**Four-wheel robot chassis with display: product brief**

**Who needs it**
- Universities and research labs that teach car-like driving, mapping and vision.
- We sell through dealers, who repair it with ordinary hand tools.

**What it is**
- An open, battery-driven chassis with four wheels, car-type steering, touch display, laser scanner and depth camera.
- 300 a year.

**Use**
- Dry indoor floors.
- Payload 20 kg on top. Customers fix their equipment with M3 and M5 screws.
- At least 1.4 m/s; climbs a 1:12 ramp laden.
- Turning radius at most 1.2 m, at the middle of the rear axle.
- Crosses cable covers 30 mm high with 30° sides, laden, under one wheel or a pair. All four wheels stay on the ground.
- 4.5 h per charge, unladen, in class use.

**Size and mass**
- At most 900 × 650 × 400 mm at any steering angle; it must pass a 700 mm lab door.
- At most 22 kg without payload.

**Display**
- 14 inch, fixed by VESA 75 (four M4).
- Tilts by hand, and survives a 100 N pull on its top edge.

**Safety**
- A stop button within reach stops the drive even if the computer has crashed. The laden robot stands within 1 m from full speed.

**Cost**
- Works cost at most €1,800.
- At most €5,000 for tooling in the first year.

**Shop and suppliers**
- We have CNC machining, sheet-metal work, printing, welding and an assembly bench. Regular suppliers do castings, mouldings, extrusions, gears, heat treatment, coatings and circuit boards.

The designer's answer:

**1. Loads first**

I aim for 19.5 kg. With 20 kg on top, the robot weighs 39.5 × 9.81 = 388 N, or about 97 N a wheel. I design for 100 N steady and 300 N in a bump. A 1:12 ramp takes 32 N of push, and rolling about 8 N more. An axle on a 30° cable cover takes 194 × tan 30° = 112 N.

**2. Keeping four wheels on the floor**

Two rigid axles would lift a wheel whenever a single wheel climbs a cover. With springs, 30 mm of travel at 97 N means 3.2 N/mm, and the payload alone would sink the chassis by 15 mm. I let one axle swing about a lengthwise pivot instead.

A 30 mm rise across the 518 mm rear track is 3.3°. With two diagonally opposite wheels on covers, the front axle adds 3.4°, which makes 6.7°. A swing of ±6° would press on a buffer there, so I allow ±7°. The rear axle swings, because only cables cross its joint. A swinging front axle would have to take servo and links with it.

The pivot is a 17 mm steel shaft in two 6003 bearings with centres 72 mm apart. The rear bearing sits 113 mm ahead of the wheels: 600 N × 113 mm = 68 N m, or about 141 MPa in the shaft. Rubber buffers 130 mm off centre end the swing.

**3. Two motors instead of a differential**

One motor would need a differential with its own housing. Two bought 24 V, 100 W gearmotors do the job in line, with 4 mm between their covers. They give 4.4 N m each: 8.8 / 0.09 = 98 N at the tyres, and 196 N at peak. The ramp is continuous duty; the cover uses the peak. At 175 rpm a 180 mm wheel runs at 1.65 m/s.

A wheel on the gearbox shaft would put every bump on the gearbox's own bearings. Each wheel therefore gets its own shaft in two 6001 bearings, and a jaw coupling brings only torque.

**4. Steering inside the length limit**

The wheelbase is 586 mm. With 34° on the inner wheel and 26.4° on the outer, the radius is 1.02 m. The steering arms are 88 mm long and turned in by 18°, which gives these two angles. The plates narrow to a 310 mm waist behind the front wheels, so the inner tyre clears them.

Each knuckle turns on a 12 mm kingpin. A thrust bearing carries the weight, and two 6901 bearings 35 mm apart take the moment. The kingpins hang from a 6 mm beam on a T-shaped bulkhead, whose arms reach sideways to within 12 mm of the kingpins' axes. Without the arms, the beam would overhang by 85 mm.

The tyre's middle lies 88 mm outside the kingpin, because knuckle and hub sit between them. The servo stalls at 5.9 N m. Through a 40 mm horn and a 54 mm arm that is about 8 N m at the kingpin straight ahead, so 90 N on one tyre overpowers it. One wheel on a 30° cover gives 56 N. That takes 3.7 N m from the servo, above its 2 N m rating, so how long the servo stands a slow climb has to be worked out.

**5. An open frame that comes apart**

A 6 mm floor plate carries axles, battery and boards. Eight posts hold a 3 mm deck 102 mm above it. A welded or folded box would hide the electronics that students need to see. At 7° of swing the motor mounts still clear the deck by about 5 mm. Aluminium plates keep the mass down.

The deck has spare M5 and M3 clearance holes. The lowest points are the post screws' heads, 37 mm above the floor.

**6. A display that can be pulled**

A friction hinge of 1.5 N m sets the tilt. A 100 N pull on the top edge makes about 15.6 N m, so the hinge can't be the stop. A tongue on the display's frame runs in a slot of the deck and ends the tilt at 12° and 27° from upright. The slot's edge takes about 323 N, which gives 118 MPa at the tongue's root.

**7. Stopping without the computer**

The stop button and an enable button lie in series with the coils of two relays. When either opens, the relays part the motors from their bridges and lay them on 1 Ω brake resistors. No program takes part.

**8. Making 300 a year without dies**

The tooling limit rules out die casting and moulds, and the cost aim favours parts that serve both sides.

- **Plates, beam and arms:** laser-cut 6061, with precise holes drilled or reamed afterwards. One arm, turned over, serves both sides.
- **Motor mounts, knuckles, pivot housings and block:** milled 6061. Dowels place each against its plate; the second dowel of each pair sits in a slot, so hole spacing need not be exact.
- **Brackets, tray and strap:** laser-cut and bent, with holes kept clear of the bends or drilled later.
- **Shafts and kingpins:** turned 42CrMo4 with ground seats.
- **Posts:** sawn from stock slotted profile.
- **Bought:** wheels, gearmotors, couplings, servo, bearings, rod ends, buffers, battery, computer, display, hinge, sensors and switches.

**9. Cables across the pivot**

Motor and encoder leads are clipped to the floor plate, then loop freely to the axle close to the pivot, where swing moves them least. Display and sensor leads pass the deck through its window and two bushings, or round its tail. Board leads end in plugs.

**10. Assembly and service**

1. Fit pivot housings and bulkhead to the floor plate.
2. Build the front axle on its beam, slide it on, and add tie rod, posts and servo.
3. Build both drives on the axle plate. Slide the pivot shaft into its bearings from behind; fit shim, circlip and buffers.
4. Fit battery, boards, computer and side panels.
5. Equip the deck on the bench and screw it down.
6. Clamp the hubs, fit the wheels and set the toe at the tie rod.

A wheel comes off with six screws, the deck with eight after its leads are unplugged. The battery is reached with the deck off.

**11. Check against the brief**

- **Payload 20 kg:** met for the steady load when centred between the four middle posts: 196 N × 290 mm / 4 = 14.2 N m puts 95 MPa in a 100 mm strip of deck, against 240 MPa yield. A threefold bump would make that 285 MPa, above yield, so the payload needs a base plate that spreads it toward the posts. As a point load there it bends the deck by about 3.5 mm. The overhanging tail is not meant for it.
- **Speed:** met at the battery's nominal 22.2 V, with 1.65 × 22.2 / 24 = 1.5 m/s. Below about 20.4 V it may drop under 1.4 m/s, so the battery needs a cut-off there or the gearmotors a lower ratio.
- **Ramp 1:12:** met, 40 N needed and 98 N rated.
- **Turning radius:** met, 1.02 m of 1.2 m.
- **Cable covers:** clearance is met, with 37 mm, and so is the swing for one wheel or one axle. Two diagonally opposite wheels need 6.7° of the 7° that the buffers allow. Still to be checked are the 0.3° to spare, against the tolerance of buffer and bracket, and the 5 mm between motor mounts and deck with a buffer squeezed. Climbing needs a grip of about 0.62 (120 N on 194 N) and is to be tested.
- **4.5 h:** to be tested. The 133 Wh battery allows 29.6 W on average, and computer, display and sensors take 21.5 W. Driving, steering and losses must fit in the other 8.1 W; that sum is still to be done, and may call for a larger battery.
- **Size:** met. It is 766 × 573 × 357 mm straight ahead, and about 806 × 605 mm at full steering, within 900 × 650 × 400 mm and the 700 mm door.
- **Mass:** met as drawn, 19.5 kg of 22 kg; brakes, board components and any larger battery may together add 2.4 kg at most.
- **VESA 75 and tilt by hand:** met, with 12° to 27° from upright.
- **M3 and M5 equipment screws:** met, with 17 spare holes of 3.4 mm and 18 of 5.5 mm.
- **100 N on the display:** to be tested. Tongue and stand stay below yield; the deck around the stand has not been worked out.
- **Stop button:** its circuit needs no computer. Its head is 187 mm above the floor; whether that is within reach must be asked of the buyer.
- **Stop within 1 m:** on the level estimated at 0.6 m, to be tested. Missed on a ramp: the stopped laden robot creeps, by estimate at 0.1 m/s, since there is no mechanical brake. Before release, each drive needs a spring-applied brake that closes when the stop circuit opens; its room, with 4 mm between the motors, and its current, against the 4.5 h, have to be worked out.
- **Hand tools:** met through the spare parts. Changing a pressed bearing or dowel by itself takes a press. The only press fits are the bearings on the wheel shafts and in the pivot housings, and the dowels in floor plate, axle plate and steering arms. I therefore supply all these spares with their bearings and dowels already pressed in. Repairs then need only keys, spanners, a screwdriver and circlip pliers.
- **Cost and tooling:** not costed; quotes must show €1,800 and €5,000 before release. Die-free processes, shared left and right parts and stock profile serve them.

The model lacks the spring-applied brakes, and all components of the power and control boards except their sockets, so also the relays and brake resistors.

Weak spots still open:
- Nothing protects the servo when one tyre hits a square edge; the drag link needs a sprung overload joint.
- The wheel bearings reach their 2.36 kN static rating at about 540 N on a front wheel and 555 N on a rear one, and sooner when a side load joins in, which has to be worked out.
- Only the radial bearings are sealed; the thrust bearings need a greasing interval.

design.py (build123d, millimetres) builds the pieces and their assembly, and ends with product, the parts list, where each made piece names the folder of its shop programs. Its other words: bodies: what moves as one, the first standing still; joins: how the copies of a body hold; joints: a tree, each at 0 in the pose drawn; holds_by: the pair that keeps a setting, or hand, or load; stops: copies that meet at the end of a range; loops: pins that close a linkage; couples: gears, screws, belts and cables; rolls: how it runs on the floor; cables: drawn only; order: each copy with the way it comes from, and how far; show: about six seconds of the product at work; along: threaded on before the wire is fixed; carries: the load of its use; yearly: how many are made in a year; spec: the ratings, loads, sizes and flows of such a product; drives: what moves each axis; tools: tool points with their payload; unit: two parts of one bought reducer or screw. Part 1 of 4:

FILE: design.py
"""Four-wheel Ackermann robot chassis with a pendulum rear axle, touch screen, laser scanner and depth camera.

+y is forward and +x the robot's right; the origin lies on the ground under the middle of the rear axle.
"""

import math

from build123d import *


# Threads
PITCH = {3: 0.5, 4: 0.7, 5: 0.8, 6: 1, 8: 1.25, 10: 1.5}
CLEAR = {3: 3.4, 4: 4.5, 5: 5.5, 6: 6.6}
CORE = {3: 2.5, 4: 3.3, 5: 4.2, 6: 5, 8: 6.8}
RUN_OUT = 2  # pitches of drilled hole under a blind thread
DRILL_POINT = 118
LEAD_IN = 0.5  # chamfer of bores and shaft ends

# Dowels, m6: tight in the plates, sliding in the blocks on them
DOWEL_D, DOWEL_L, DOWEL_PRESS, DOWEL_DRILL = 4, 12, 3.98, 3.8
DOWEL_ROOM = 1  # reamed past a dowel's tip
DOWEL_SLOT = (5, 4.02)  # the second dowel of each pair only clocks its block, and is free toward the first

# Stance
WHEEL_D, WHEEL_W = 180, 45
AXLE_Z = WHEEL_D / 2
WHEELBASE, REAR_TRACK, FRONT_TRACK = 586, 518, 500

# Plates and posts
PLATE_Z, PLATE_T = 43, 6  # underside and thickness of floor plate and axle plate
FLOOR = PLATE_Z + PLATE_T
POST_H, POST_W, POST_THREAD = 102, 20, 14
POST_SLOT, POST_LIP, POST_GROOVE, POST_WEB, POST_CORE, POST_CORNER = 6.2, 1.6, 11, 6.6, 7.8, 0.8  # profile 20 x 20, slot 6
DECK_Z, DECK_T = FLOOR + POST_H, 3
TOP = DECK_Z + DECK_T
WING_X, WAIST_X = 210, 155  # half widths
TAIL_Y, TAIL_CUT, FLOOR_REAR_Y, SHOULDER_Y, NOSE_Y = -44, 14, 104, 126, 627
WAIST_Y, WING_Y = (168, 475), (539, 593)
PLATE_CORNER = 2
OUTLINE = [(WING_X, SHOULDER_Y), (WAIST_X, WAIST_Y[0]), (WAIST_X, WAIST_Y[1]), (WING_X, WING_Y[0]), (WING_X, WING_Y[1]), (WAIST_X, NOSE_Y)]
SHOULDER_ANGLE = math.degrees(math.atan2(WAIST_Y[0] - SHOULDER_Y, WING_X - WAIST_X))
SHOULDER_POST = (11, 14)  # along the shoulder from its corner, and in from its edge
SQUARE_POSTS = [(100, NOSE_Y - POST_W / 2), (WAIST_X - POST_W / 2, 469), (WAIST_X - POST_W / 2, 243)]
WINDOW_Y, WINDOW = 238.5, (130, 111)
SPARE_5 = [(178, 518), (190, 570), (124, 614), (144, 388), (90, 336), (144, 305), (144, 164), (190, 69), (190, -20)]  # for payloads
SPARE_3 = [(48, -22), (48, 353), (48, 413), (144, 140)]
SPARE_3_ODD = [(130, 409), (130, 449), (54, 449), (28, 413), (36, 382), (36, 483), (127, 78), (-99, 74), (-122, 74)]
TAIL_HOLE, TAIL_HOLE_D = (0, -20), 7
FLOOR_SPARE, KEY_HOLE = (125, 614), 14
GROMMETS, GROMMET_SIZES = [(-40, 492), (84, 104)], [(22, 17.5), (14, 11)]  # hole and bore: one passes the sensors' USB-A plugs, the other the touch lead's USB-C
PANEL_L, PANEL_T, PANEL_GAP, PANEL_SCREW_Z = 67, 3, 0.5, 40
PANEL_CUT_AT, PANEL_CUT = 29, (22, 28.5)  # from the post; cut-out of a 31 x 25 snap-in switch
SNAP_IN_DEPTH, TAB_L, TAB_PITCH = 17, 9, 10
BUTTON_AT, BUTTON_HOLE, BUTTON_TRAVEL = (169, 106), 22.3, 4
STOP_DEPTH, ENABLE_DEPTH = 43, 32  # under the deck's face

# Rear axle
MOTOR_X = 169  # gearbox face
MOUNT_L, MOUNT_W, MOUNT_TOP, MOUNT_BASE, MOUNT_CHAMFER = 72, 55, 30, 10, 12
MOUNT_DROP = AXLE_Z - FLOOR
MOTOR_WALL, BEARING_WALL = 10, 22
MOUNT_MID = (MOTOR_WALL + MOUNT_L - BEARING_WALL) / 2
MOUNT_SCREWS = [(MOUNT_MID + x, y) for x in (-11, 11) for y in (-20, 20)]
MOUNT_DOWELS = [(MOUNT_MID, y) for y in (-15, 15)]
MOUNT_SIDE_HOLES = [(x, z) for x in (MOTOR_WALL / 2, MOUNT_L - BEARING_WALL / 2) for z in (0, -30)]
MOUNT_SIDE_THREAD = 6
AXLE_PLATE_X, AXLE_PLATE_Y = 224, 100
SKID_Y, SKID, SKID_SCREWS = 4, (350, 20, 3), (-160, -112, 0, 112, 160)
GEARBOX_D, GEARBOX_L, GEARBOX_FRONT = 56, 54.5, 10.5
MOTOR_D, MOTOR_CAN, MOTOR_CAPS, ENCODER_D, ENCODER_L = 60, 84.5, (3.5, 6.5), 50, 18
PILOT_D, PILOT_H, GEARBOX_PCD, OUTPUT_L = 32, 4, 44, 22
GEAR_RATIO, SECOND_STAGE = 18, 4.25
CAN_START = GEARBOX_L + MOTOR_CAPS[0]
CAN_END = CAN_START + MOTOR_CAN
MOTOR_END = CAN_END + MOTOR_CAPS[1]
COUPLING_D, COUPLING_HUB, COUPLING_JAW, COUPLING_START, JAW_ANGLE = 28, 16, 11, 6, 76
COUPLING_L = 2 * COUPLING_HUB + COUPLING_JAW

# Wheel bearings 6001, shafts and hubs
SHAFT_D, SHAFT_SEAT, SHAFT_SLIP, SHAFT_FLAT = 12, 12.01, 11.98, 5  # k5 under the bearings, g6 in hub and coupling
COLLAR_D, COLLAR_L, COUPLING_END = 15, 2, 16
WHEEL_BEARING = (12, 28, 8)
SEAT_DEPTH, SEAT_SHOULDER = 20, 24
CIRCLIP_GROOVE, CIRCLIP_SLOT = 29.4, 1.3  # DIN 472 28 x 1.2
BEARING_PAIR = 2 * WHEEL_BEARING[2]
SPACER_BORE, SPACER_D, SPACER_L = 12.1, 16, 7  # behind each hub, and between the bearings of a front wheel
HUB_D, HUB_L, HUB_PILOT, FLANGE_D, FLANGE_T, HUB_PCD, HUB_SCREWS = 30, 36, 2, 48, 7, 39, 6
CLAMP_L, CROSS_SLIT, CLAMP_SLIT, CLAMP_OFFSET, CLAMP_SEAT, CLAMP_BORE = 12, 1, 2, 10, 4, 6.5
SHAFT_L = BEARING_PAIR + SPACER_L + HUB_L - 1  # from a rear shaft's collar; the end washer bears on the hub
KEY_W, KEY_L, KEY_DEPTH, KEYWAY_TO = 4, 16, 2.5, 7.8  # DIN 6885 A 4 x 4
KEY_AT = BEARING_PAIR + SPACER_L + 9  # under the hub's flange, short of the end screw's hole
END_THREAD = 15
SKID_WASHER, END_WASHER, PIVOT_WASHER = (3.2, 9, 1), (6.4, 17, 3), (8.4, 21, 4)  # DIN 7349
RIM_D, RIM_WALL, WHEEL_SEAT, WHEEL_BOSS = 160, 3, 16.5, 14  # the hub's face lies WHEEL_SEAT inside the tyre's inner side
TREAD_BLOCKS, TREAD_DEPTH, GROOVE_W, GROOVES = 24, 2, 2, (0, 5.5, 18)

# Pendulum, on bearings 6003
PIVOT_RISE, SWING = 23, 7
PIVOT_Z = FLOOR + PIVOT_RISE
PIVOT_BEARING, PIVOT_SEAT = (17, 35, 10), 34.99  # N7
PIVOT_D, PIVOT_COLLAR, PIVOT_GROOVE, PIVOT_SLOT, PIVOT_TIP, PIVOT_THREAD = 16.98, 22, 16.2, 1.1, 4, 21
HOUSING_Y = (108, 190)  # open faces
PIVOT_SHIM = (17, 24, 1)  # DIN 988, chosen from 0.8 to 1.2 to take up the end play under the circlip
HOUSING_W, HOUSING_T, HOUSING_CHAMFER, HOUSING_SHOULDER, HOUSING_SCREW_X, HOUSING_DOWEL_X = 64, 16, 10, 30, 25, 16
BLOCK_Y, BLOCK_W, BLOCK_L, BLOCK_H = 96, 50, 44, 40  # from its front face
BLOCK_SCREWS, BLOCK_DOWELS = ([(x, -BLOCK_L / 2 + y) for x in (-18, 18) for y in rows] for rows in ((-14, 14), (0,)))
PIVOT_CLIP_AT = HOUSING_Y[1] + PIVOT_SHIM[2] - BLOCK_Y  # from the block
FOOT_THREAD = 12  # M5 threads that are reached from under a plate
BUFFER_X, BUFFER_Y, BUFFER_H, BUFFER_D = 130, 85, 15, (30, 25.2)  # 375 N on a buffer lifts a wheel of the loaded robot
BUFFER_STUD, BUFFER_PLATE, BUFFER_HOLE = (8, 20), 2, 8.5
STOP_W, STOP_T, STOP_R, STOP_RISE = 40, 4, 4, 32.2
STOP_REACH, STOP_FOOT, STOP_SCREWS = (-15, 22), 52, [(38, y) for y in (-10, 10)]  # from the buffer, forward

# Front axle
KINGPIN_X = 162
KNUCKLE_IN, KNUCKLE_OUT, KNUCKLE_W, KNUCKLE_DOWN, KNUCKLE_UP = 16, 45, 42, 22, 21
STUB_SEAT, STUB_RECESS = SEAT_DEPTH + SPACER_L, 3  # depth of the wheel bearings' seat, and room for the stub shaft's collar
KINGPIN_BEARING, KINGPIN_SHOULDER, KINGPIN_LIP = (12, 24, 6), 21, 2  # 6901
THRUST_PILOT, THRUST_PILOT_H, THRUST_PILOT_BORE = 20.9, 3, 17  # centres the housing washer
THRUST_BEARING, THRUST_BALL, THRUST_BALLS = (20, 35, 10), 5.556, 13  # 51104
KNUCKLE_H = KNUCKLE_DOWN + KNUCKLE_UP
SLEEVE_L, SLEEVE_D = KNUCKLE_H - KINGPIN_LIP - 2 * KINGPIN_BEARING[2], 23.9
SLEEVE_BORE, SLEEVE_RECESS = COLLAR_D + 0.5, 1  # the bore keeps the spacer in line for the kingpin; the recesses clear the inner rings
KINGPIN_COLLAR, KINGPIN_NECK = (19.98, 5), (COLLAR_D, THRUST_BEARING[2] + KINGPIN_LIP - 0.2)
KINGPIN_SPIGOT, KINGPIN_STUD, KINGPIN_THREAD = 5.5, 22, 14
KINGPIN_FLATS, KINGPIN_FLATS_AT = 13, KINGPIN_COLLAR[1] + 0.5  # on the neck: a spanner holds the pin against its lock nut
KINGPIN_END = -THRUST_BEARING[2] - KNUCKLE_H
CAP_NOSE, CAP_RIM = (15.5, 4.5), (35, 4)
BEAM_Z, BEAM_T, BEAM_R = AXLE_Z + KNUCKLE_UP + THRUST_BEARING[2], 6, 20
BULKHEAD_Y, BULKHEAD_W, UPRIGHT_T = 539, 154, 10  # from its rear face
BULKHEAD_H = BEAM_Z - FLOOR
BRACE_X, BRACE_H, BRACE_R = 150, (26, 18), 5  # the bulkhead's arms carry the beam out to the kingpins: reach, depth at root and tip, and root radius
BEAM_FLANK = 38  # the beam runs from its round ends back to those tips
BEAM_SCREW_X, BULKHEAD_SCREW_X = (-142, -90, -30, 30, 90, 142), (-60, -25, 25, 60)
CROSS_W, CROSS_H, CROSS_R = 100, 40, 3
CROSS_SCREWS = [(x, z) for x in (-12.5, 12.5) for z in (10, 35)]
ANGLE_W, ANGLE_T, ANGLE_HOLE, ANGLE_FOOT = 18, 2, 12, 20
ANGLE_X = (71, 41)  # on the bulkhead, on the cross plate
ARM_T, ARM_ANGLE, ARM_END = 4, 18, 10
TIE_R, DRAG_R, DRAG_ANGLE = 88, 54, -15  # the eyes of tie rod and drag link
ARM_SCREWS, ARM_DOWELS = ([(x, y) for x in rows for y in (-15, 15)] for rows in ((18, 38), (-10,)))
ARM_THREAD = 8
LOCK, LOCK_FACE = 35.5, (1, 7)  # at this angle the inner wheel's arm lies flat on the bulkhead's end, so far from its rear face
ARM_Z = AXLE_Z - KNUCKLE_DOWN - ARM_T

# Steering servo and links
SERVO_L, SERVO_W, SERVO_H, SERVO_EAR, SERVO_EARS, SERVO_OUTPUT_X = 65, 30, 48, 10, 83, -16.5
SERVO_Y, SERVO_HOLES = 462, [(x, y) for x in (-37.5, 37.5) for y in (-8.5, 8.5)]
SPLINE_D, SPLINE_TEETH, HORN_R, HORN_T = 8, 15, 40, 5
BALL_W, ROD_D, ROD_END_L, ROD_ENGAGED, ROD_THREAD, LINK_SPACER = 8, 5, 27, 8, 16, 10
TIE_FLATS, TIE_RELIEF = 8, (3.7, 2.5)  # hexagon bar; DIN 76 relief behind each thread
TIE_Z = ARM_Z - 1 - BALL_W / 2
DRAG_Z = ARM_Z + ARM_T + LINK_SPACER + BALL_W / 2
HORN_Z = DRAG_Z - BALL_W / 2 - 1 - HORN_T
SERVO_Z = HORN_Z + 11 + SERVO_EAR  # where the ears seat
HAT_W, HAT_X, HAT_FOOT, HAT_T, HAT_R, HAT_SCREWS = 46, 59.5, 88, 3, 4, [(x, y) for x in (-79, 79) for y in (-13, 13)]
STEER = 45  # the controller's limit at the horn, each way: 34 degrees on the inner wheel, a turning radius of 1.02 m
STEER_STOPS = (-47.1, 47.5)  # at the horn, where the left and the right arm meet the bulkhead

# Battery, boards and computer
BATTERY_Y, BATTERY = 330, (150, 72, 56)
TRAY_L, TRAY_LIP, TRAY_T, STRAP_W, STRAP_FOOT, PAD_T = 204, 20, 2, 40, 100, 6
STRAP_SCREWS = [(x, y) for x in (-91, 91) for y in (-11, 11)]
BOARD_T, BOARD_R, BOARD_HOLE, BOARD_RISE = 1.6, 3, 3.2, 10
POWER_AT, POWER_SIZE, POWER_HOLES = (-38, 242), (190, 90), [(x, y) for x in (-90, -18, 54, 90) for y in (-40, 40)]
CONTROL_AT, CONTROL_SIZE, CONTROL_HOLES = (75, 402), (100, 56), [(x, y) for x in (-45, 45) for y in (-23, 23)]
CONNECTORS = {  # Amass XT, JST VH and XH: length, width and height of the socket, and height with its plug
    "XT60": (15.6, 8.2, 16, 24), "XT30": (10.2, 5.2, 10.7, 17), "VH3": (11.8, 8.5, 10.9, 16.5), "XH2": (7.4, 5.8, 7, 9.8), "XH4": (12.4, 5.8, 7, 9.8), "XH14": (37.4, 5.8, 7, 9.8),
}
SOCKET_WALL, HEAVY_PINS = 0.8, {"XT60": (2, 7.2, 4.5), "XT30": (2, 5, 2.7), "VH3": (3, 3.96, 1.7)}  # count, pitch and hole
POWER_SOCKETS = {  # kind, place on the board, and turn
    "battery": ("XT60", 80, 22, 180), "switch": ("XT60", 83, -4, 0), "charge": ("XT30", 84, -20, 0), "left motor": ("XT30", -29, -37, 0), "right motor": ("XT30", 43, -37, 0),
    "stop": ("XH2", 65, -39, 0), "enable": ("XH2", 78, -39, 0), "servo": ("VH3", -76, 38, 0), "screen": ("XH2", -44, 38, 0), "computer": ("XT30", -6, 38, 0), "signal out": ("XH14", 55, 15, 90),
}
CONTROL_SOCKETS = {"signal in": ("XH14", -20, -20, 0), "left encoder": ("XH4", 8, -20, 0), "right encoder": ("XH4", 26, -20, 0), "usb": ("XH4", 43, 0, 90)}
COMPUTER_AT, COMPUTER_SIZE, COMPUTER_HOLES, COMPUTER_POSTS = (94, 195), (80, 100), [(x, y) for x in (-29, 29) for y in (-43, 43)], (50, 20)
COMPUTER_RISE = sum(COMPUTER_POSTS)
USB_PORTS, VIDEO_PORT, POWER_PORT = [(y, z) for z in (14, 5.5) for y in (-8, 12)], (-29, 7), (31, 7)
USB_TONGUE, VIDEO_TONGUE, TOUCH_TONGUE, JACK_D, PLUG_DEPTH = (12, 4.5), (14, 4.5), (8.3, 2.5), 5.5, 8
PLUG_GRIP = 0.02  # a plug spreads its socket's contacts by this much
MOTOR_CLIPS, ENCODER_CLIPS = [(-95, 158), (-68, 158)], [(88, 254), (88, 134)]  # on the floor plate
MOTOR_CLIP_D, ENCODER_CLIP_D, CLIP_W, CLIP_T, CLIP_SEAT, CLIP_REACH, CLIP_TAIL = 5, 7, 10, 1.2, 2.6, 8, 5
PLUG_L, ANGLED_PLUG = {"usb": 20, "video": 30, "touch": 24, "jack": 16}, (6, 18)

# Screen and its stand; up the screen is its z, toward its back is its y
SCREEN_AT, SCREEN_TILT, SCREEN = (0, 10, 159), 12, (340, 6, 202)
HUMP_W, HUMP_T, BEZEL, CHIN = 96, 18, 3, 11
GLASS_T, GLASS_SUNK, GLASS_ROOM, TAPE_T, TAPE_W = 1, 0.4, 1, 0.8, 6
GLASS = (SCREEN[0] - 2 * (BEZEL + GLASS_ROOM), SCREEN[2] - CHIN - BEZEL - 2 * GLASS_ROOM)
HUMP_SCREW_X, HUMP_SCREW_Z, EDGE_SCREWS = (0, 42), (121, 184), [(40, 12), (154, 3)]  # on the hump's back; on the top edge, each side
SCREEN_PORTS, SCREEN_PORT_Y = {"video": 162, "power": 135, "touch": 70}, 12
VESA, VESA_Z, FRAME_W, FRAME_T = 75, 67, 88, 4  # VESA 75, M4
FRAME_WINDOW, FRAME_WINDOW_Z, FRAME_SLOT, FRAME_SLOT_Z = (64, 46), 7, (4, 26), -4
HINGE_Y, HINGE_Z, HINGE_D, HINGE_L = 28, 48, 10, 64
TILT_RANGE = (0, 15)  # any further, the screen would roof the stop button
TONGUE_W, TONGUE_DROP, TONGUE_ROOM = 24, 63, 2  # the frame's tongue ends so far under the hinge, and runs in a slot of the deck that stops it both ways
HINGE_PAD, HINGE_PAD_T = 3, 4  # its top over the axis, and its thickness
LEAF_SCREWS, LEAF_Z, LEAF_T = (-28, -20, 20, 28), -11, 3
STAND_W, STAND_T, STAND_R, STAND_LEAN = 31, 5, 7.5, 8
STAND_SCREW_X, STAND_SCREW_Y, STAND_LIP, STAND_KNEE = (-10, 0, 10), 11.5, 6, 27  # from the hinge's axis
STAND_HEEL, STAND_FOOT_SCREWS = -8, [(x, y) for x in (-8, 8) for y in (0, 14)]

# Scanner and camera
SCANNER_Y, SCANNER_D, SCANNER_H, SCANNER_HEAD, SCANNER_LEGS, SCANNER_RISE = 522, 52, 27, (34, 13.5), 43, 25
SCANNER_RIM, SCANNER_SUNK = 2, 1  # the cover lies sunk inside a rim
CAMERA_AT, CAMERA_TILT, CAMERA = (0, 609, 185.5), 15, (165, 34, 30)
CAMERA_LENSES, CAMERA_LAMPS, CAMERA_SCREW_X = (38.5, -11.5, -37), [(25.5, 5.5), (25.5, -5.5)], (-10, 10)
CRADLE, CRADLE_BACK, CRADLE_THREAD, CRADLE_BORE = (50, 12, 10), 10, 7, (6, 3.2)
FOOT_T, FOOT_EAR, FOOT_WEB, FOOT_SCREWS = 2, 9, (45, -6, 14), [(x, 9) for x in (-18.5, -11, 11, 18.5)]

UP, DOWN = (Align.CENTER, Align.CENTER, Align.MIN), (Align.CENTER, Align.CENTER, Align.MAX)
X, Y, Z = Vector(1, 0, 0), Vector(0, 1, 0), Vector(0, 0, 1)


# ---------------------------------------------------------------- features and places


def facing(point, way, across=None):
    """The place at point whose z axis points along way."""
    return Location(Plane(point, x_dir=across or (Y if abs(Vector(way).X) > 0.9 else X), z_dir=way))


def polar(radius, angle):
    return radius * math.cos(math.radians(angle)), radius * math.sin(math.radians(angle))


def both_sides(points):
    return [(side * x, y) for side in (-1, 1) for x, y in points]


def symmetric(half):
    """The outline whose right half runs forward through these points."""
    return [*half, *[(-x, y) for x, y in reversed(half)]]


def moved(points, by):
    return [(x + by[0], y + by[1]) for x, y in points]


def corners(centre, size):
    return [(centre[0] + x * size[0] / 2, centre[1] + y * size[1] / 2) for x in (-1, 1) for y in (-1, 1)]


def turned(*profile):
    """A solid of revolution about z through (radius, z) corners."""
    with BuildPart() as solid:
        with BuildSketch(Plane.XZ):
            Polygon(*profile, align=None)
        revolve(axis=Axis.Z)
    return solid.part


def tapped_hole(size, depth):
    """A blind thread from z = 0 down, with its drilled run-out and point."""
    core, drilled = CORE[size] / 2, depth + RUN_OUT * PITCH[size]
    point = core / math.tan(math.radians(DRILL_POINT / 2))
    return turned((0, 0), (0, -drilled - point), (core, -drilled), (core, -depth), (size / 2, -depth), (size / 2, 0))


def dowel_hole(plate):
    """A blind reamed hole from z = 0 down, for a dowel that stands in a plate of this thickness."""
    r, core, reamed = DOWEL_D / 2, DOWEL_DRILL / 2, DOWEL_L - plate + DOWEL_ROOM
    point = core / math.tan(math.radians(DRILL_POINT / 2))
    return turned((0, 0), (0, -reamed - DOWEL_ROOM - point), (core, -reamed - DOWEL_ROOM), (core, -reamed), (r, -reamed), (r, 0))


def dowel_slot(hole, slot, plate):
    """A blind slot in an underside, for the second dowel of a pair; it points at the first one's hole."""
    with BuildPart() as seat:
        with BuildSketch(Plane(slot, x_dir=Vector(slot) - Vector(hole), z_dir=Z)):
            SlotOverall(*DOWEL_SLOT)
        extrude(amount=DOWEL_L - plate + DOWEL_ROOM)
    return seat.part


def dowel_seats(hole, slot, plate):
    """In an underside: a reamed hole and a slot, for two dowels that stand in a plate of this thickness."""
    with BuildPart() as seats:
        with Locations(facing(hole, -Z)):
            add(dowel_hole(plate))
        add(dowel_slot(hole, slot, plate))
    return seats.part


def bearing_seat(diameter, depth, shoulder, reach):
    """A bore from z = 0 down, with its lead-in and a smaller hole behind the shoulder."""
    r = diameter / 2
    return turned((0, 0), (0, -reach), (shoulder / 2, -reach), (shoulder / 2, -depth), (r, -depth), (r, -LEAD_IN), (r + LEAD_IN, 0))


def wheel_bearing_seat(depth, reach):
    """The seat of a pair of wheel bearings, with the groove of their circlip."""
    with BuildPart() as seat:
        add(bearing_seat(WHEEL_BEARING[1], depth, SEAT_SHOULDER, reach))
        with Locations((0, 0, BEARING_PAIR - SEAT_DEPTH)):
            Cylinder(CIRCLIP_GROOVE / 2, CIRCLIP_SLOT, align=UP)
    return seat.part


def folded(middle, thickness, radius, width):
    """A strip of sheet whose middle line runs through the (x, z) points; radius is that inside the bends."""
    with BuildPart() as strip:
        with BuildSketch(Plane.XZ):
            with BuildLine():
                FilletPolyline(*middle, radius=radius + thickness / 2)
            trace(line_width=thickness)
        extrude(amount=width / 2, both=True)
    return strip.part


def shoulder(side):
    """The place of a shoulder post: z points out through the side panel, x along it toward the waist."""
    along, out = Vector(-side * math.cos(math.radians(SHOULDER_ANGLE)), math.sin(math.radians(SHOULDER_ANGLE))), Vector(side * math.sin(math.radians(SHOULDER_ANGLE)), math.cos(math.radians(SHOULDER_ANGLE)))
    return facing(Vector(side * WING_X, SHOULDER_Y, FLOOR + POST_H / 2) + along * SHOULDER_POST[0] - out * SHOULDER_POST[1], out, along)


def tongue_y(tilt, face, z):
    """Where a face of the screen's frame, so far behind the screen's front, passes the height z."""
    lean = math.radians(SCREEN_TILT + tilt)
    return HINGE_AT.Y + (face - HINGE_Y) / math.cos(lean) + (z - HINGE_AT.Z) * math.tan(lean)


TIE_EYE, DRAG_EYE = polar(TIE_R, -90 - ARM_ANGLE), polar(DRAG_R, -90 - DRAG_ANGLE)  # on the right arm, from its kingpin
LOCK_EDGE = [tuple(Vector(BULKHEAD_W / 2 - KINGPIN_X, BULKHEAD_Y + y - WHEELBASE).rotate(Axis.Z, LOCK))[:2] for y in LOCK_FACE]
POSTS = [(x, y, 0) for x, y in both_sides(SQUARE_POSTS)] + [(shoulder(side).position.X, shoulder(side).position.Y, -side * SHOULDER_ANGLE) for side in (-1, 1)]
POST_HOLES = [(x, y) for x, y, _ in POSTS]
SCREEN_PLACE = Location(SCREEN_AT, (-SCREEN_TILT, 0, 0))
HINGE_AT = (SCREEN_PLACE * Pos(0, HINGE_Y, HINGE_Z)).position
TONGUE_SLOT_Y = (tongue_y(TILT_RANGE[1], HUMP_T, DECK_Z), tongue_y(TILT_RANGE[0], HUMP_T + FRAME_T, TOP))
CAMERA_PLACE = Location(CAMERA_AT, (CAMERA_TILT, 0, 0))
CRADLE_PLACE = CAMERA_PLACE * Pos(0, -CRADLE_BACK, -(CAMERA[2] + CRADLE[2]) / 2)
CRADLE_AT = CRADLE_PLACE.position
SCANNER_HOLES = [(x, SCANNER_Y + y) for x, y in (polar(SCANNER_LEGS / 2, 90 * k) for k in range(4))]
STAND_HOLES = [(x, HINGE_AT.Y + y) for x, y in STAND_FOOT_SCREWS]
CAMERA_HOLES = [(x, CRADLE_AT.Y + y) for x, y in FOOT_SCREWS]
UPRIGHT_FACES = [BULKHEAD_Y + UPRIGHT_T, BULKHEAD_Y + 2 * UPRIGHT_T]  # front faces of bulkhead and cross plate
ANGLES = both_sides(list(zip(ANGLE_X, UPRIGHT_FACES)))
HOUSING_HOLES, HOUSING_DOWELS = (both_sides([(x, HOUSING_Y[0] + HOUSING_T / 2), (x, HOUSING_Y[1] - HOUSING_T / 2)]) for x in (HOUSING_SCREW_X, HOUSING_DOWEL_X))
BULKHEAD_HOLES = [(x, BULKHEAD_Y + UPRIGHT_T / 2) for x in BULKHEAD_SCREW_X]
ANGLE_HOLES = [(x, y + ANGLE_HOLE) for x, y in ANGLES]
STOP_HOLES = both_sides([(BUFFER_X + y, BUFFER_Y + x) for x, y in STOP_SCREWS])
HAT_HOLES = [(x, SERVO_Y + y) for x, y in HAT_SCREWS]
STRAP_HOLES = [(x, BATTERY_Y + y) for x, y in STRAP_SCREWS]
BOARD_HOLES = moved(POWER_HOLES, POWER_AT) + moved(CONTROL_HOLES, CONTROL_AT)
COMPUTER_FEET = moved(COMPUTER_HOLES, COMPUTER_AT)
CLIP_HOLES = moved(MOTOR_CLIPS, (MOTOR_CLIP_D / 2 + CLIP_REACH, 0)) + moved(ENCODER_CLIPS, (ENCODER_CLIP_D / 2 + CLIP_REACH, 0))
FLOOR_SCREWS = HOUSING_HOLES + BULKHEAD_HOLES
FLOOR_TAPPED = {3: BOARD_HOLES + COMPUTER_FEET, 4: ANGLE_HOLES + HAT_HOLES + STRAP_HOLES + CLIP_HOLES, 5: STOP_HOLES}
MOUNT_HOLES = both_sides([(MOTOR_X + x, y) for x, y in MOUNT_SCREWS])
DOWEL_HOLES = both_sides([(MOTOR_X + x, y) for x, y in MOUNT_DOWELS]) + moved(BLOCK_DOWELS, (0, BLOCK_Y))
BLOCK_HOLES = [(x, BLOCK_Y + y) for x, y in BLOCK_SCREWS]
BEAM_HOLES = [(x, BULKHEAD_Y + UPRIGHT_T / 2 - WHEELBASE) for x in BEAM_SCREW_X]
GEARBOX_HOLES = [polar(GEARBOX_PCD / 2, 45 + 90 * k) for k in range(4)]
HUB_HOLES = [polar(HUB_PCD / 2, 360 / HUB_SCREWS * k) for k in range(HUB_SCREWS)]
TIE_ENDS = [Vector(side * (KINGPIN_X + TIE_EYE[0]), WHEELBASE + TIE_EYE[1], TIE_Z) for side in (-1, 1)]
DRAG_ENDS = [Vector(-KINGPIN_X - DRAG_EYE[0], WHEELBASE + DRAG_EYE[1], DRAG_Z), Vector(SERVO_OUTPUT_X, SERVO_Y + HORN_R, DRAG_Z)]
TIE_L, DRAG_L = (round((b - a).length - 2 * (ROD_END_L - ROD_ENGAGED)) for a, b in (TIE_ENDS, DRAG_ENDS))

# Middle lines of the bent pieces
ANGLE_LINE = [(ANGLE_T / 2, ANGLE_HOLE + ANGLE_W / 2), (ANGLE_T / 2, ANGLE_T / 2), (ANGLE_FOOT, ANGLE_T / 2)]
STOP_LINE = [(STOP_REACH[0], STOP_RISE + STOP_T / 2), (STOP_REACH[1], STOP_RISE + STOP_T / 2), (STOP_REACH[1], STOP_T / 2), (STOP_FOOT, STOP_T / 2)]
HAT_LINE = symmetric([(-HAT_FOOT, HAT_T / 2), (-HAT_X, HAT_T / 2), (-HAT_X, SERVO_Z - FLOOR - HAT_T / 2)])
TRAY_LINE = symmetric([(-(BATTERY[1] + 1 + TRAY_T) / 2, TRAY_LIP), (-(BATTERY[1] + 1 + TRAY_T) / 2, TRAY_T / 2)])
STRAP_RISE = BATTERY[2] + PAD_T * 2 / 3  # the pad is squeezed by a third
STRAP_LINE = symmetric([(-STRAP_FOOT, TRAY_T / 2), (-(BATTERY[0] + 1 + TRAY_T) / 2, TRAY_T / 2), (-(BATTERY[0] + 1 + TRAY_T) / 2, STRAP_RISE + TRAY_T / 2)])
STAND_RISE = HINGE_AT.Z + HINGE_PAD - TOP
STAND_LINE = [(STAND_HEEL, STAND_T / 2), (STAND_KNEE + STAND_RISE * math.tan(math.radians(STAND_LEAN)), STAND_T / 2), (STAND_KNEE, STAND_RISE + STAND_T / 2), (STAND_LIP, STAND_RISE + STAND_T / 2)]
FOOT_RISE = CRADLE_AT.Z - TOP
FOOT_LINE = symmetric([(-(CRADLE[0] + FOOT_T) / 2, FOOT_RISE + FOOT_EAR / 2), (-(CRADLE[0] + FOOT_T) / 2, FOOT_T / 2)])


# ---------------------------------------------------------------- frame


def make_deck():
    with BuildPart() as deck:
        with BuildSketch() as plan:
            Polygon(*symmetric([(WING_X - TAIL_CUT, TAIL_Y), (WING_X, TAIL_Y + TAIL_CUT), *OUTLINE]), align=None)
            with Locations((0, WINDOW_Y)):
                Rectangle(*WINDOW, mode=Mode.SUBTRACT)
            fillet(plan.vertices(), PLATE_CORNER)
            with Locations((0, sum(TONGUE_SLOT_Y) / 2)):
                RectangleRounded(TONGUE_W + 2 * TONGUE_ROOM, TONGUE_SLOT_Y[1] - TONGUE_SLOT_Y[0], TONGUE_ROOM / 2, mode=Mode.SUBTRACT)
        extrude(amount=DECK_T)
        for diameter, places in (
            (CLEAR[5], POST_HOLES + both_sides(SPARE_5)),
            (CLEAR[4], STAND_HOLES),
            (CLEAR[3], SCANNER_HOLES + CAMERA_HOLES + both_sides(SPARE_3) + SPARE_3_ODD),
            (TAIL_HOLE_D, [TAIL_HOLE]),
            *[(hole, [place]) for place, (hole, _) in zip(GROMMETS, GROMMET_SIZES)],
            (BUTTON_HOLE, both_sides([BUTTON_AT])),
        ):
            with Locations(*places):
                Hole(diameter / 2)
    return deck.part


def make_floor_plate():
    with BuildPart() as plate:
        with BuildSketch() as plan:
            Polygon(*symmetric([(WING_X, FLOOR_REAR_Y), *OUTLINE]), align=None)
            fillet(plan.vertices(), PLATE_CORNER)
        extrude(amount=PLATE_T)
        with Locations(*POST_HOLES, *FLOOR_SCREWS, *both_sides([FLOOR_SPARE])):
            Hole(CLEAR[5] / 2)
        with Locations(*HOUSING_DOWELS):
            Hole(DOWEL_PRESS / 2)
        with Locations(*[(end.X, end.Y) for end in (*TIE_ENDS, DRAG_ENDS[0])]):
            Hole(KEY_HOLE / 2)  # the ball bolts and a socket pass here
        for size, places in FLOOR_TAPPED.items():
            with Locations(*places):
                Hole(size / 2)
    return plate.part


def post_outline():
    """Corners of the slotted profile, anticlockwise."""
    half, core = POST_W / 2, POST_CORE / 2
    flank = [(core, POST_GROOVE / 2 - POST_WEB + core), (POST_WEB, POST_GROOVE / 2), (half - POST_LIP, POST_GROOVE / 2), (half - POST_LIP, POST_SLOT / 2), (half, POST_SLOT / 2), (half, half - POST_CORNER)]
    side = [(x, -y) for x, y in reversed(flank)] + flank
    return [(x * c - y * s, x * s + y * c) for c, s in ((1, 0), (0, 1), (-1, 0), (0, -1)) for x, y in side]


def make_post():
    with BuildPart() as post:
        with BuildSketch():
            Polygon(*post_outline(), align=None)
            Circle(CORE[5] / 2, mode=Mode.SUBTRACT)
        extrude(amount=POST_H)
        with Locations((0, 0, 0), (0, 0, POST_H - POST_THREAD)):
            Cylinder(5 / 2, POST_THREAD, align=UP, mode=Mode.SUBTRACT)  # M5
    return post.part


def make_side_panel():
    with BuildPart() as panel:
        with BuildSketch():
            with Locations(((PANEL_L - POST_W) / 2, 0)):
                RectangleRounded(PANEL_L, POST_H - 2 * PANEL_GAP, 1)
            with Locations((PANEL_CUT_AT, 0)):
                Rectangle(*PANEL_CUT, mode=Mode.SUBTRACT)
        extrude(amount=PANEL_T)
        with Locations((0, -PANEL_SCREW_Z), (0, PANEL_SCREW_Z)):
            Hole(CLEAR[4] / 2)
    return panel.part


# ---------------------------------------------------------------- rear axle and pendulum


def make_axle_plate():
    end = MOTOR_X + MOUNT_L
    with BuildPart() as plate:
        with BuildSketch() as plan:
            Polygon(*symmetric([(end, -MOUNT_W / 2), (end, MOUNT_W / 2), (AXLE_PLATE_X, MOUNT_W / 2), (AXLE_PLATE_X, AXLE_PLATE_Y)]), align=None)
            fillet(plan.vertices().filter_by(lambda v: abs(v.X) < end), 2 * PLATE_CORNER)
        extrude(amount=PLATE_T)
        for diameter, places in ((5, MOUNT_HOLES), (DOWEL_PRESS, DOWEL_HOLES), (CLEAR[5], BLOCK_HOLES), (CLEAR[3], [(x, SKID_Y) for x in SKID_SCREWS])):
            with Locations(*places):
                Hole(diameter / 2)
    return plate.part


def make_skid_strip():
    with BuildPart() as strip:
        with BuildSketch():
            SlotOverall(*SKID[:2])
        extrude(amount=SKID[2])
        with Locations(*[(x, 0) for x in SKID_SCREWS]):
            Hole(3 / 2)  # M3
    return strip.part


def make_motor_mount():
    """From the gearbox face, with the wheel's axis along x."""
    with BuildPart() as mount:
        with Locations((0, 0, -MOUNT_DROP)):
            Box(MOUNT_L, MOUNT_W, MOUNT_DROP + MOUNT_TOP, align=(Align.MIN, Align.CENTER, Align.MIN))
        chamfer(mount.edges().filter_by(Axis.X).group_by(Axis.Z)[-1], MOUNT_CHAMFER)
        with Locations((MOUNT_MID, 0, MOUNT_BASE - MOUNT_DROP)):
            Box(MOUNT_L - MOTOR_WALL - BEARING_WALL, MOUNT_W, MOUNT_DROP + MOUNT_TOP, align=UP, mode=Mode.SUBTRACT)
        with Locations(facing((MOUNT_L, 0, 0), X)):
            add(wheel_bearing_seat(SEAT_DEPTH, BEARING_WALL), mode=Mode.SUBTRACT)
        with Locations(facing((0, 0, 0), -X)):
            add(turned((0, 0), (0, -MOTOR_WALL), (PILOT_D / 2, -MOTOR_WALL), (PILOT_D / 2, -LEAD_IN), (PILOT_D / 2 + LEAD_IN, 0)), mode=Mode.SUBTRACT)
            with Locations(*GEARBOX_HOLES):
                Hole(CLEAR[5] / 2)  # in the bearing wall these let the key through
        with Locations(*MOUNT_SCREWS):
            Hole(CLEAR[5] / 2)
        with Locations(*MOUNT_DOWELS):
            Hole(DOWEL_D / 2)
        add(dowel_slot(*[(x, y, -MOUNT_DROP) for x, y in MOUNT_DOWELS], PLATE_T), mode=Mode.SUBTRACT)
        with Locations(*[facing((x, side * MOUNT_W / 2, z), side * Y) for x, z in MOUNT_SIDE_HOLES for side in (-1, 1)]):
            add(tapped_hole(4, MOUNT_SIDE_THREAD), mode=Mode.SUBTRACT)
    return mount.part


def shaft_profile(tail=0, spread=0):
    """A wheel shaft. tail is the length that enters the coupling; spread parts the bearings, and sets the collar's face back from z = 0."""
    slip, seat, collar, back = SHAFT_SLIP / 2, SHAFT_SEAT / 2, COLLAR_D / 2, -spread - COLLAR_L
    start = [(0, back - tail), (slip - LEAD_IN, back - tail), (slip, LEAD_IN + back - tail), (slip, back)] if tail else [(0, back)]
    return [*start, (collar, back), (collar, -spread), (seat, -spread), (seat, BEARING_PAIR), (slip, BEARING_PAIR + LEAD_IN), (slip, SHAFT_L - LEAD_IN), (slip - LEAD_IN, SHAFT_L), (0, SHAFT_L)]


def make_rear_shaft():
    with BuildPart() as shaft:
        add(turned(*shaft_profile(tail=COUPLING_END)))
        with Locations((0, 0, SHAFT_L)):
            add(tapped_hole(6, END_THREAD), mode=Mode.SUBTRACT)
        with BuildSketch(Plane.YZ.offset(SHAFT_D / 2 - KEY_DEPTH)):
            with Locations((0, KEY_AT)):
                SlotOverall(KEY_L, KEY_W, rotation=90)
        extrude(amount=KEY_W, mode=Mode.SUBTRACT)
        with Locations((SHAFT_FLAT, 0, -COLLAR_L - 2)):
            Box(SHAFT_D, SHAFT_D, COUPLING_END, align=(Align.MIN, Align.CENTER, Align.MAX), mode=Mode.SUBTRACT)  # for the set screw
    return shaft.part


def make_stub_shaft():
    with BuildPart() as shaft:
        add(turned(*shaft_profile(spread=SPACER_L)))
        with Locations((0, 0, SHAFT_L)):
            add(tapped_hole(6, END_THREAD), mode=Mode.SUBTRACT)
    return shaft.part


def ring(bore, outside, length):
    with BuildPart() as sleeve:
        Cylinder(outside / 2, length, align=UP)
        Hole(bore / 2)
    return sleeve.part


def make_hub_spacer():
    return ring(SPACER_BORE, SPACER_D, SPACER_L)


def make_hub():
    """From its pilot end. The rear hubs point the clamp outward through the wheel, the front ones inward."""
    r, bore, flange = HUB_D / 2, SHAFT_D / 2, FLANGE_D / 2
    with BuildPart() as hub:
        add(turned((bore + LEAD_IN, 0), (r - LEAD_IN, 0), (r, LEAD_IN), (r, HUB_PILOT), (flange, HUB_PILOT), (flange, HUB_PILOT + FLANGE_T), (r, HUB_PILOT + FLANGE_T), (r, HUB_L - LEAD_IN), (r - LEAD_IN, HUB_L), (bore + LEAD_IN, HUB_L), (bore, HUB_L - LEAD_IN), (bore, LEAD_IN)))
        with Locations(*HUB_HOLES):
            Hole(4 / 2)  # M4
        Box(KEYWAY_TO, KEY_W, HUB_L, align=(Align.MIN, Align.CENTER, Align.MIN), mode=Mode.SUBTRACT)
        with Locations((0, 0, HUB_L - CLAMP_L)):
            Box(r, HUB_D, CROSS_SLIT, align=(Align.MAX, Align.CENTER, Align.MAX), mode=Mode.SUBTRACT)
            Box(r, CLAMP_SLIT, CLAMP_L, align=(Align.MAX, Align.CENTER, Align.MIN), mode=Mode.SUBTRACT)
        with Locations(facing((-CLAMP_OFFSET, 0, HUB_L - CLAMP_L / 2), Y)):
            Cylinder(3 / 2, r, align=DOWN, mode=Mode.SUBTRACT)  # M3
            Cylinder(CLEAR[3] / 2, r, align=UP, mode=Mode.SUBTRACT)
            with Locations((0, 0, CLAMP_SEAT)):
                Cylinder(CLAMP_BORE / 2, r, align=UP, mode=Mode.SUBTRACT)
    return hub.part


def make_pendulum_block():
    """From its front face, with the pendulum's axis along y."""
    r = PIVOT_BEARING[0] / 2
    with BuildPart() as block:
        with Locations((0, 0, -PIVOT_RISE)):
            Box(BLOCK_W, BLOCK_L, BLOCK_H, align=(Align.CENTER, Align.MAX, Align.MIN))
        with Locations(facing((0, 0, 0), Y)):
            add(turned((0, 0), (0, -BLOCK_L), (r, -BLOCK_L), (r, -LEAD_IN), (r + LEAD_IN, 0)), mode=Mode.SUBTRACT)
        with Locations(*[facing((x, y, -PIVOT_RISE), -Z) for x, y in BLOCK_SCREWS]):
            add(tapped_hole(5, FOOT_THREAD), mode=Mode.SUBTRACT)
        add(dowel_seats(*[(x, y, -PIVOT_RISE) for x, y in BLOCK_DOWELS], PLATE_T), mode=Mode.SUBTRACT)
    return block.part


def make_pendulum_housing():
    """From its open face, with the pendulum's axis along y."""
    with BuildPart() as housing:
        Box(HOUSING_W, HOUSING_T, 2 * PIVOT_RISE, align=(Align.CENTER, Align.MIN, Align.CENTER))
        chamfer(housing.edges().filter_by(Axis.Y).group_by(Axis.Z)[-1], HOUSING_CHAMFER)
        with Locations(facing((0, 0, 0), -Y)):
            add(bearing_seat(PIVOT_SEAT, PIVOT_BEARING[2], HOUSING_SHOULDER, HOUSING_T), mode=Mode.SUBTRACT)
        with Locations(*[facing((side * HOUSING_SCREW_X, HOUSING_T / 2, -PIVOT_RISE), -Z) for side in (-1, 1)]):
            add(tapped_hole(5, FOOT_THREAD), mode=Mode.SUBTRACT)
        add(dowel_seats(*[(side * HOUSING_DOWEL_X, HOUSING_T / 2, -PIVOT_RISE) for side in (-1, 1)], PLATE_T), mode=Mode.SUBTRACT)
    return housing.part


def make_pendulum_shaft():
    """From the face of its collar that bears on the block."""
    r, collar, start, groove = PIVOT_D / 2, PIVOT_COLLAR / 2, 1 - BLOCK_L, PIVOT_CLIP_AT
    with BuildPart() as shaft:
        add(turned((0, start), (r - LEAD_IN, start), (r, start + LEAD_IN), (r, 0), (collar, 0), (collar, HOUSING_Y[0] - BLOCK_Y), (r, HOUSING_Y[0] - BLOCK_Y), (r, groove + PIVOT_TIP - LEAD_IN), (r - LEAD_IN, groove + PIVOT_TIP), (0, groove + PIVOT_TIP)))
        with Locations((0, 0, groove)):
            add(ring(PIVOT_GROOVE, PIVOT_COLLAR, PIVOT_SLOT), mode=Mode.SUBTRACT)  # DIN 471 17 x 1
        with Locations(facing((0, 0, start), -Z)):
            add(tapped_hole(8, PIVOT_THREAD), mode=Mode.SUBTRACT)
    return shaft.part


def make_stop_bracket():
    with BuildPart() as bracket:
        add(folded(STOP_LINE, STOP_T, STOP_R, STOP_W))
        Hole(BUFFER_HOLE / 2)
        with Locations(*STOP_SCREWS):
            Hole(CLEAR[5] / 2)
    return bracket.part


# ---------------------------------------------------------------- front axle and steering


def make_front_beam():
    heel, (flank_x, flank_y) = BULKHEAD_Y - WHEELBASE, polar(BEAM_R, -BEAM_FLANK)
    with BuildPart() as beam:
        with BuildSketch():
            SlotCenterToCenter(2 * KINGPIN_X, 2 * BEAM_R)
            Polygon(*symmetric([(BRACE_X, heel), (KINGPIN_X + flank_x, flank_y), (KINGPIN_X, 0)]), align=None)
        extrude(amount=BEAM_T)
        with Locations(*both_sides([(KINGPIN_X, 0)])):
            Hole(KINGPIN_BEARING[0] / 2)
        with Locations(*BEAM_HOLES):
            Hole(CLEAR[5] / 2)
    return beam.part


def bulkhead_outline(stock=0):
    """A T, with this much stock on its top and foot. The ends of its stem are the steering's stops."""
    stem, (root, tip) = BULKHEAD_W / 2, BRACE_H
    with BuildSketch() as outline:
        Polygon(*symmetric([(stem, -stock), (stem, BULKHEAD_H - root), (BRACE_X, BULKHEAD_H - tip), (BRACE_X, BULKHEAD_H + stock)]), align=None)
        fillet(outline.vertices().group_by(Axis.Y)[1], BRACE_R)
    return outline.sketch


def make_bulkhead():
    with BuildPart() as bulkhead:
        with BuildSketch(Plane.XZ):
            add(bulkhead_outline())
        extrude(amount=UPRIGHT_T / 2, both=True)
        with Locations(*[facing((x, 0, z), Y) for x, z in CROSS_SCREWS + both_sides([(ANGLE_X[0], ANGLE_HOLE)])]):
            Hole(4 / 2)  # M4
        with Locations(*[(x, 0, BULKHEAD_H) for x in BEAM_SCREW_X]):
            add(tapped_hole(5, FOOT_THREAD), mode=Mode.SUBTRACT)
        with Locations(*[facing((x, 0, 0), -Z) for x in BULKHEAD_SCREW_X]):
            add(tapped_hole(5, FOOT_THREAD), mode=Mode.SUBTRACT)
    return bulkhead.part


def make_cross_plate():
    with BuildPart() as plate:
        Box(CROSS_W, UPRIGHT_T, CROSS_H, align=UP)
        fillet(plate.edges().filter_by(Axis.Y).group_by(Axis.Z)[-1], CROSS_R)
        with Locations(*[facing((x, 0, z), Y) for x, z in CROSS_SCREWS]):
            Hole(CLEAR[4] / 2)
        with Locations(*[facing((x, 0, z), Y) for x, z in both_sides([(ANGLE_X[1], ANGLE_HOLE)])]):
            Hole(4 / 2)  # M4
    return plate.part


def make_angle_bracket():
    with BuildPart() as bracket:
        add(folded(ANGLE_LINE, ANGLE_T, ANGLE_T, ANGLE_W))
        with BuildSketch(Plane.YZ):
            with Locations((0, ANGLE_HOLE)):
                Rectangle(ANGLE_W, ANGLE_W, align=(Align.CENTER, Align.MIN))
                Circle(ANGLE_W / 2, mode=Mode.SUBTRACT)
        extrude(amount=ANGLE_T, mode=Mode.SUBTRACT)  # round top
        with Locations((ANGLE_HOLE, 0, 0), facing((0, 0, ANGLE_HOLE), X)):
            Hole(CLEAR[4] / 2)
    return bracket.part


def make_knuckle():
    """From where the kingpin's axis meets the wheel's, which lies along x."""
    with BuildPart() as knuckle:
        with Locations((-KNUCKLE_IN, 0, -KNUCKLE_DOWN)):
            Box(KNUCKLE_IN + KNUCKLE_OUT, KNUCKLE_W, KNUCKLE_H, align=(Align.MIN, Align.CENTER, Align.MIN))
        with Locations((0, 0, KNUCKLE_UP)):
            Cylinder(THRUST_PILOT / 2, THRUST_PILOT_H, align=UP)
        chamfer(knuckle.edges().group_by(Axis.Z)[-1], LEAD_IN)
        with Locations(facing((KNUCKLE_OUT, 0, 0), X)):
            add(wheel_bearing_seat(STUB_SEAT, STUB_SEAT + STUB_RECESS), mode=Mode.SUBTRACT)
        with Locations(facing((0, 0, -KNUCKLE_DOWN), -Z)):
            add(bearing_seat(KINGPIN_BEARING[1], KNUCKLE_H - KINGPIN_LIP, THRUST_PILOT_BORE, KNUCKLE_H + THRUST_PILOT_H), mode=Mode.SUBTRACT)
            with Locations(*ARM_SCREWS):
                add(tapped_hole(4, ARM_THREAD), mode=Mode.SUBTRACT)
        add(dowel_seats(*[(x, y, -KNUCKLE_DOWN) for x, y in ARM_DOWELS], ARM_T), mode=Mode.SUBTRACT)
    return knuckle.part

def make_steering_arm():
    """Covers the knuckle's underside; turned over, it serves the left side."""
    with BuildPart() as arm:
        with BuildSketch() as outline:
            with Locations((-KNUCKLE_IN, 0)):
                Rectangle(KNUCKLE_IN + KNUCKLE_OUT, KNUCKLE_W, align=(Align.MIN, Align.CENTER))
            for eye in (TIE_EYE, DRAG_EYE):
                SlotCenterPoint(Vector(eye) / 2, eye, 2 * ARM_END)
            Polygon((-KNUCKLE_IN, 0), *reversed(LOCK_EDGE), TIE_EYE, DRAG_EYE, (0, 0), align=None)  # a web between the eyes, out to the stop's face
            fillet(outline.vertices().sort_by_distance((KNUCKLE_IN, -KNUCKLE_W / 2))[0], ARM_END)
        extrude(amount=ARM_T)
        Hole(KINGPIN_SHOULDER / 2)
        with Locations(*ARM_SCREWS):
            Hole(CLEAR[4] / 2)
        with Locations(TIE_EYE, DRAG_EYE):
            Hole(ROD_D / 2)  # reamed for the ball bolts
        with Locations(*ARM_DOWELS):
            Hole(DOWEL_PRESS / 2)
    return arm.part


def kingpin_profile():
    """From the beam's underside: journal, neck and collar below it, spigot and M10 stud above."""
    r, neck, collar = SHAFT_SLIP / 2, KINGPIN_NECK[0] / 2, KINGPIN_COLLAR[0] / 2
    journal = [(0, KINGPIN_END), (r - LEAD_IN, KINGPIN_END), (r, KINGPIN_END + LEAD_IN), (r, -KINGPIN_NECK[1]), (neck, -KINGPIN_NECK[1]), (neck, -KINGPIN_COLLAR[1])]
    stud = [(r, 0), (r, KINGPIN_SPIGOT - LEAD_IN), (r - LEAD_IN, KINGPIN_SPIGOT), (5, KINGPIN_SPIGOT), (5, KINGPIN_STUD - 1), (4, KINGPIN_STUD), (0, KINGPIN_STUD)]
    return [*journal, (collar - LEAD_IN, -KINGPIN_COLLAR[1]), (collar, LEAD_IN - KINGPIN_COLLAR[1]), (collar, 0), *stud]


def make_kingpin():
    with BuildPart() as pin:
        add(turned(*kingpin_profile()))
        with Locations(facing((0, 0, KINGPIN_END), -Z)):
            add(tapped_hole(6, KINGPIN_THREAD), mode=Mode.SUBTRACT)
        with Locations((0, 0, -KINGPIN_FLATS_AT)), PolarLocations(KINGPIN_FLATS / 2, 2):
            Box(COLLAR_D, COLLAR_D, KINGPIN_NECK[1], align=(Align.MIN, Align.CENTER, Align.MAX), mode=Mode.SUBTRACT)
    return pin.part


def make_kingpin_sleeve():
    with BuildPart() as sleeve:
        add(ring(SLEEVE_BORE, SLEEVE_D, SLEEVE_L))
        with Locations((0, 0, 0), (0, 0, SLEEVE_L - SLEEVE_RECESS)):
            Cylinder(KINGPIN_SHOULDER / 2, SLEEVE_RECESS, align=UP, mode=Mode.SUBTRACT)
    return sleeve.part


def make_kingpin_spacer():
    return ring(SPACER_BORE, COLLAR_D, SLEEVE_L)


def make_kingpin_cap():
    """From the nose that bears on the lower bearing's inner ring."""
    with BuildPart() as cap:
        Cylinder(CAP_NOSE[0] / 2, CAP_NOSE[1], align=DOWN)
        with Locations((0, 0, -CAP_NOSE[1])):
            Cylinder(CAP_RIM[0] / 2, CAP_RIM[1], align=DOWN)
        Hole(CLEAR[6] / 2)
    return cap.part


def make_tie_rod():
    """M5 right-hand at z = 0 and left-hand at the far end: turned by its flats, it sets the toe."""
    r, (relief, relief_w) = ROD_D / 2, TIE_RELIEF
    with BuildPart() as rod:
        with BuildSketch(Plane.XY.offset(ROD_THREAD)):
            RegularPolygon(TIE_FLATS / 2, 6, major_radius=False)
        extrude(amount=TIE_L - 2 * ROD_THREAD)
        with Locations((0, 0, 0), facing((0, 0, TIE_L), -Z)):
            add(turned((0, 0), (r - LEAD_IN, 0), (r, LEAD_IN), (r, ROD_THREAD - relief_w), (relief / 2, ROD_THREAD - relief_w), (relief / 2, ROD_THREAD), (0, ROD_THREAD)))
    return rod.part


def make_drag_rod():
    with BuildPart() as rod:
        Cylinder(ROD_D / 2, DRAG_L, align=UP)  # M5 at both ends
        chamfer(rod.edges().filter_by(GeomType.CIRCLE), LEAD_IN)
    return rod.part


def make_servo_bracket():
    with BuildPart() as bracket:
        add(folded(HAT_LINE, HAT_T, HAT_R, HAT_W))
        Box(SERVO_L + 1, SERVO_W + 1, SERVO_Z, align=UP, mode=Mode.SUBTRACT)
        with Locations(*SERVO_HOLES, *HAT_SCREWS):
            Hole(CLEAR[4] / 2)
    return bracket.part


# ---------------------------------------------------------------- battery, boards, screen and camera mounts


def make_battery_tray():
    """Its length lies along y."""
    with BuildPart() as tray:
        add(folded(TRAY_LINE, TRAY_T, TRAY_T, TRAY_L))
        with Locations(*[(y, x) for x, y in STRAP_SCREWS]):
            Hole(CLEAR[4] / 2)
    return tray.part


def make_battery_strap():
    with BuildPart() as strap:
        add(folded(STRAP_LINE, TRAY_T, TRAY_T, STRAP_W))
        with Locations(*STRAP_SCREWS):
            Hole(CLEAR[4] / 2)
    return strap.part


def bare_board(size, holes, sockets=()):
    with BuildPart() as board:
        with BuildSketch():
            RectangleRounded(*size, BOARD_R)
            with Locations(*holes):
                Circle(BOARD_HOLE / 2, mode=Mode.SUBTRACT)
            for kind, x, y, _ in sockets:
                if kind in HEAVY_PINS:
                    count, pitch, hole = HEAVY_PINS[kind]
                    with Locations((x, y)), GridLocations(pitch, 0, count, 1):
                        Circle(hole / 2, mode=Mode.SUBTRACT)
        extrude(amount=BOARD_T)
    return board.part


def make_power_board():
    return bare_board(POWER_SIZE, POWER_HOLES, POWER_SOCKETS.values())


def make_control_board():
    return bare_board(CONTROL_SIZE, CONTROL_HOLES)


def make_screen_frame():
    with BuildPart() as frame:
        with BuildSketch() as plan:
            RectangleRounded(FRAME_W, FRAME_W, (FRAME_W - VESA) / 2)
            Rectangle(TONGUE_W, VESA_Z - HINGE_Z + TONGUE_DROP, align=(Align.CENTER, Align.MAX))
            fillet(plan.vertices().filter_by(lambda v: abs(v.X) < TONGUE_W), PLATE_CORNER)
            with Locations((0, FRAME_WINDOW_Z)):
                RectangleRounded(*FRAME_WINDOW, 4, mode=Mode.SUBTRACT)
            with Locations(*both_sides([(VESA / 2, FRAME_SLOT_Z)])):
                SlotOverall(FRAME_SLOT[1], FRAME_SLOT[0], rotation=90, mode=Mode.SUBTRACT)
        extrude(amount=FRAME_T)
        with GridLocations(VESA, VESA, 2, 2):
            Hole(CLEAR[4] / 2)
        with Locations(*[(x, HINGE_Z + LEAF_Z - VESA_Z) for x in LEAF_SCREWS]):
            Hole(3 / 2)  # M3
    return frame.part


def make_screen_stand():
    """From the deck under the hinge's axis; its x points forward."""
    with BuildPart() as stand:
        add(folded(STAND_LINE, STAND_T, STAND_R, STAND_W))
        with Locations(*[(y, x, 0) for x, y in STAND_FOOT_SCREWS]):
            Cylinder(4 / 2, STAND_T, align=UP, mode=Mode.SUBTRACT)  # M4
        with Locations(*[(STAND_SCREW_Y, x, STAND_RISE) for x in STAND_SCREW_X]):
            Cylinder(CLEAR[3] / 2, STAND_T, align=UP, mode=Mode.SUBTRACT)
    return stand.part


def make_camera_foot():
    with BuildPart() as foot:
        add(folded(FOOT_LINE, FOOT_T, FOOT_T, FOOT_EAR))
        with BuildSketch(Plane.YZ):
            with Locations((0, FOOT_RISE)):
                Rectangle(FOOT_EAR, FOOT_EAR, align=(Align.CENTER, Align.MIN))
                Circle(FOOT_EAR / 2, mode=Mode.SUBTRACT)
                Circle(CLEAR[4] / 2)
        extrude(amount=CRADLE[0], both=True, mode=Mode.SUBTRACT)  # round ears with their holes
        with BuildSketch():
            with Locations((0, FOOT_WEB[1])):
                RectangleRounded(FOOT_WEB[0], FOOT_WEB[2] - FOOT_WEB[1], 1, align=(Align.CENTER, Align.MIN))
        extrude(amount=FOOT_T)
        with Locations(*FOOT_SCREWS):
            Hole(CLEAR[3] / 2)
    return foot.part


def make_camera_cradle():
    with BuildPart() as cradle:
        Box(*CRADLE)
        with Locations(*[facing((x, 0, -CRADLE[2] / 2), -Z) for x in CAMERA_SCREW_X]):
            CounterBoreHole(CLEAR[3] / 2, CRADLE_BORE[0] / 2, CRADLE_BORE[1])
        with Locations(*[facing((side * CRADLE[0] / 2, 0, 0), side * X) for side in (-1, 1)]):
            add(tapped_hole(4, CRADLE_THREAD), mode=Mode.SUBTRACT)
    return cradle.part


# ---------------------------------------------------------------- bought: wheels


def make_tyre():
    """From its inner side. Three grooves round the middle, one at each shoulder, and swept blocks with a sipe each."""
    r, mid = WHEEL_D / 2, WHEEL_W / 2
    with BuildSketch() as pattern:  # x along the tread, y across it
        SlotArc(Spline((-8, GROOVES[1]), (1, 8.5), (9.5, GROOVES[2]), tangents=((1, 0), (1, 1.4))), GROOVE_W + 0.2)
        SlotArc(Line((-6.5, 12), (-2.5, GROOVES[2])), GROOVE_W - 0.2)
        mirror(about=Plane.XZ)
    with BuildPart() as cutter:
        with BuildSketch(Plane((r - TREAD_DEPTH - 0.4, 0, mid), x_dir=Y, z_dir=X)):
            add(pattern.sketch)
        extrude(amount=2 * TREAD_DEPTH)
    with BuildPart() as tyre:
        with BuildSketch(Plane.XZ) as section:
            with Locations((RIM_D / 2, 0)):
                Rectangle(r - RIM_D / 2, WHEEL_W, align=Align.MIN)
            fillet(section.vertices().group_by(Axis.X)[-1], 3)
            with Locations(*[(r, mid + offset) for offset in {*GROOVES, *(-g for g in GROOVES)}]):
                Rectangle(2 * TREAD_DEPTH, GROOVE_W - 0.4, mode=Mode.SUBTRACT)
        revolve(axis=Axis.Z)
        with PolarLocations(0, TREAD_BLOCKS):
            add(cutter.part, mode=Mode.SUBTRACT)
    return tyre.part
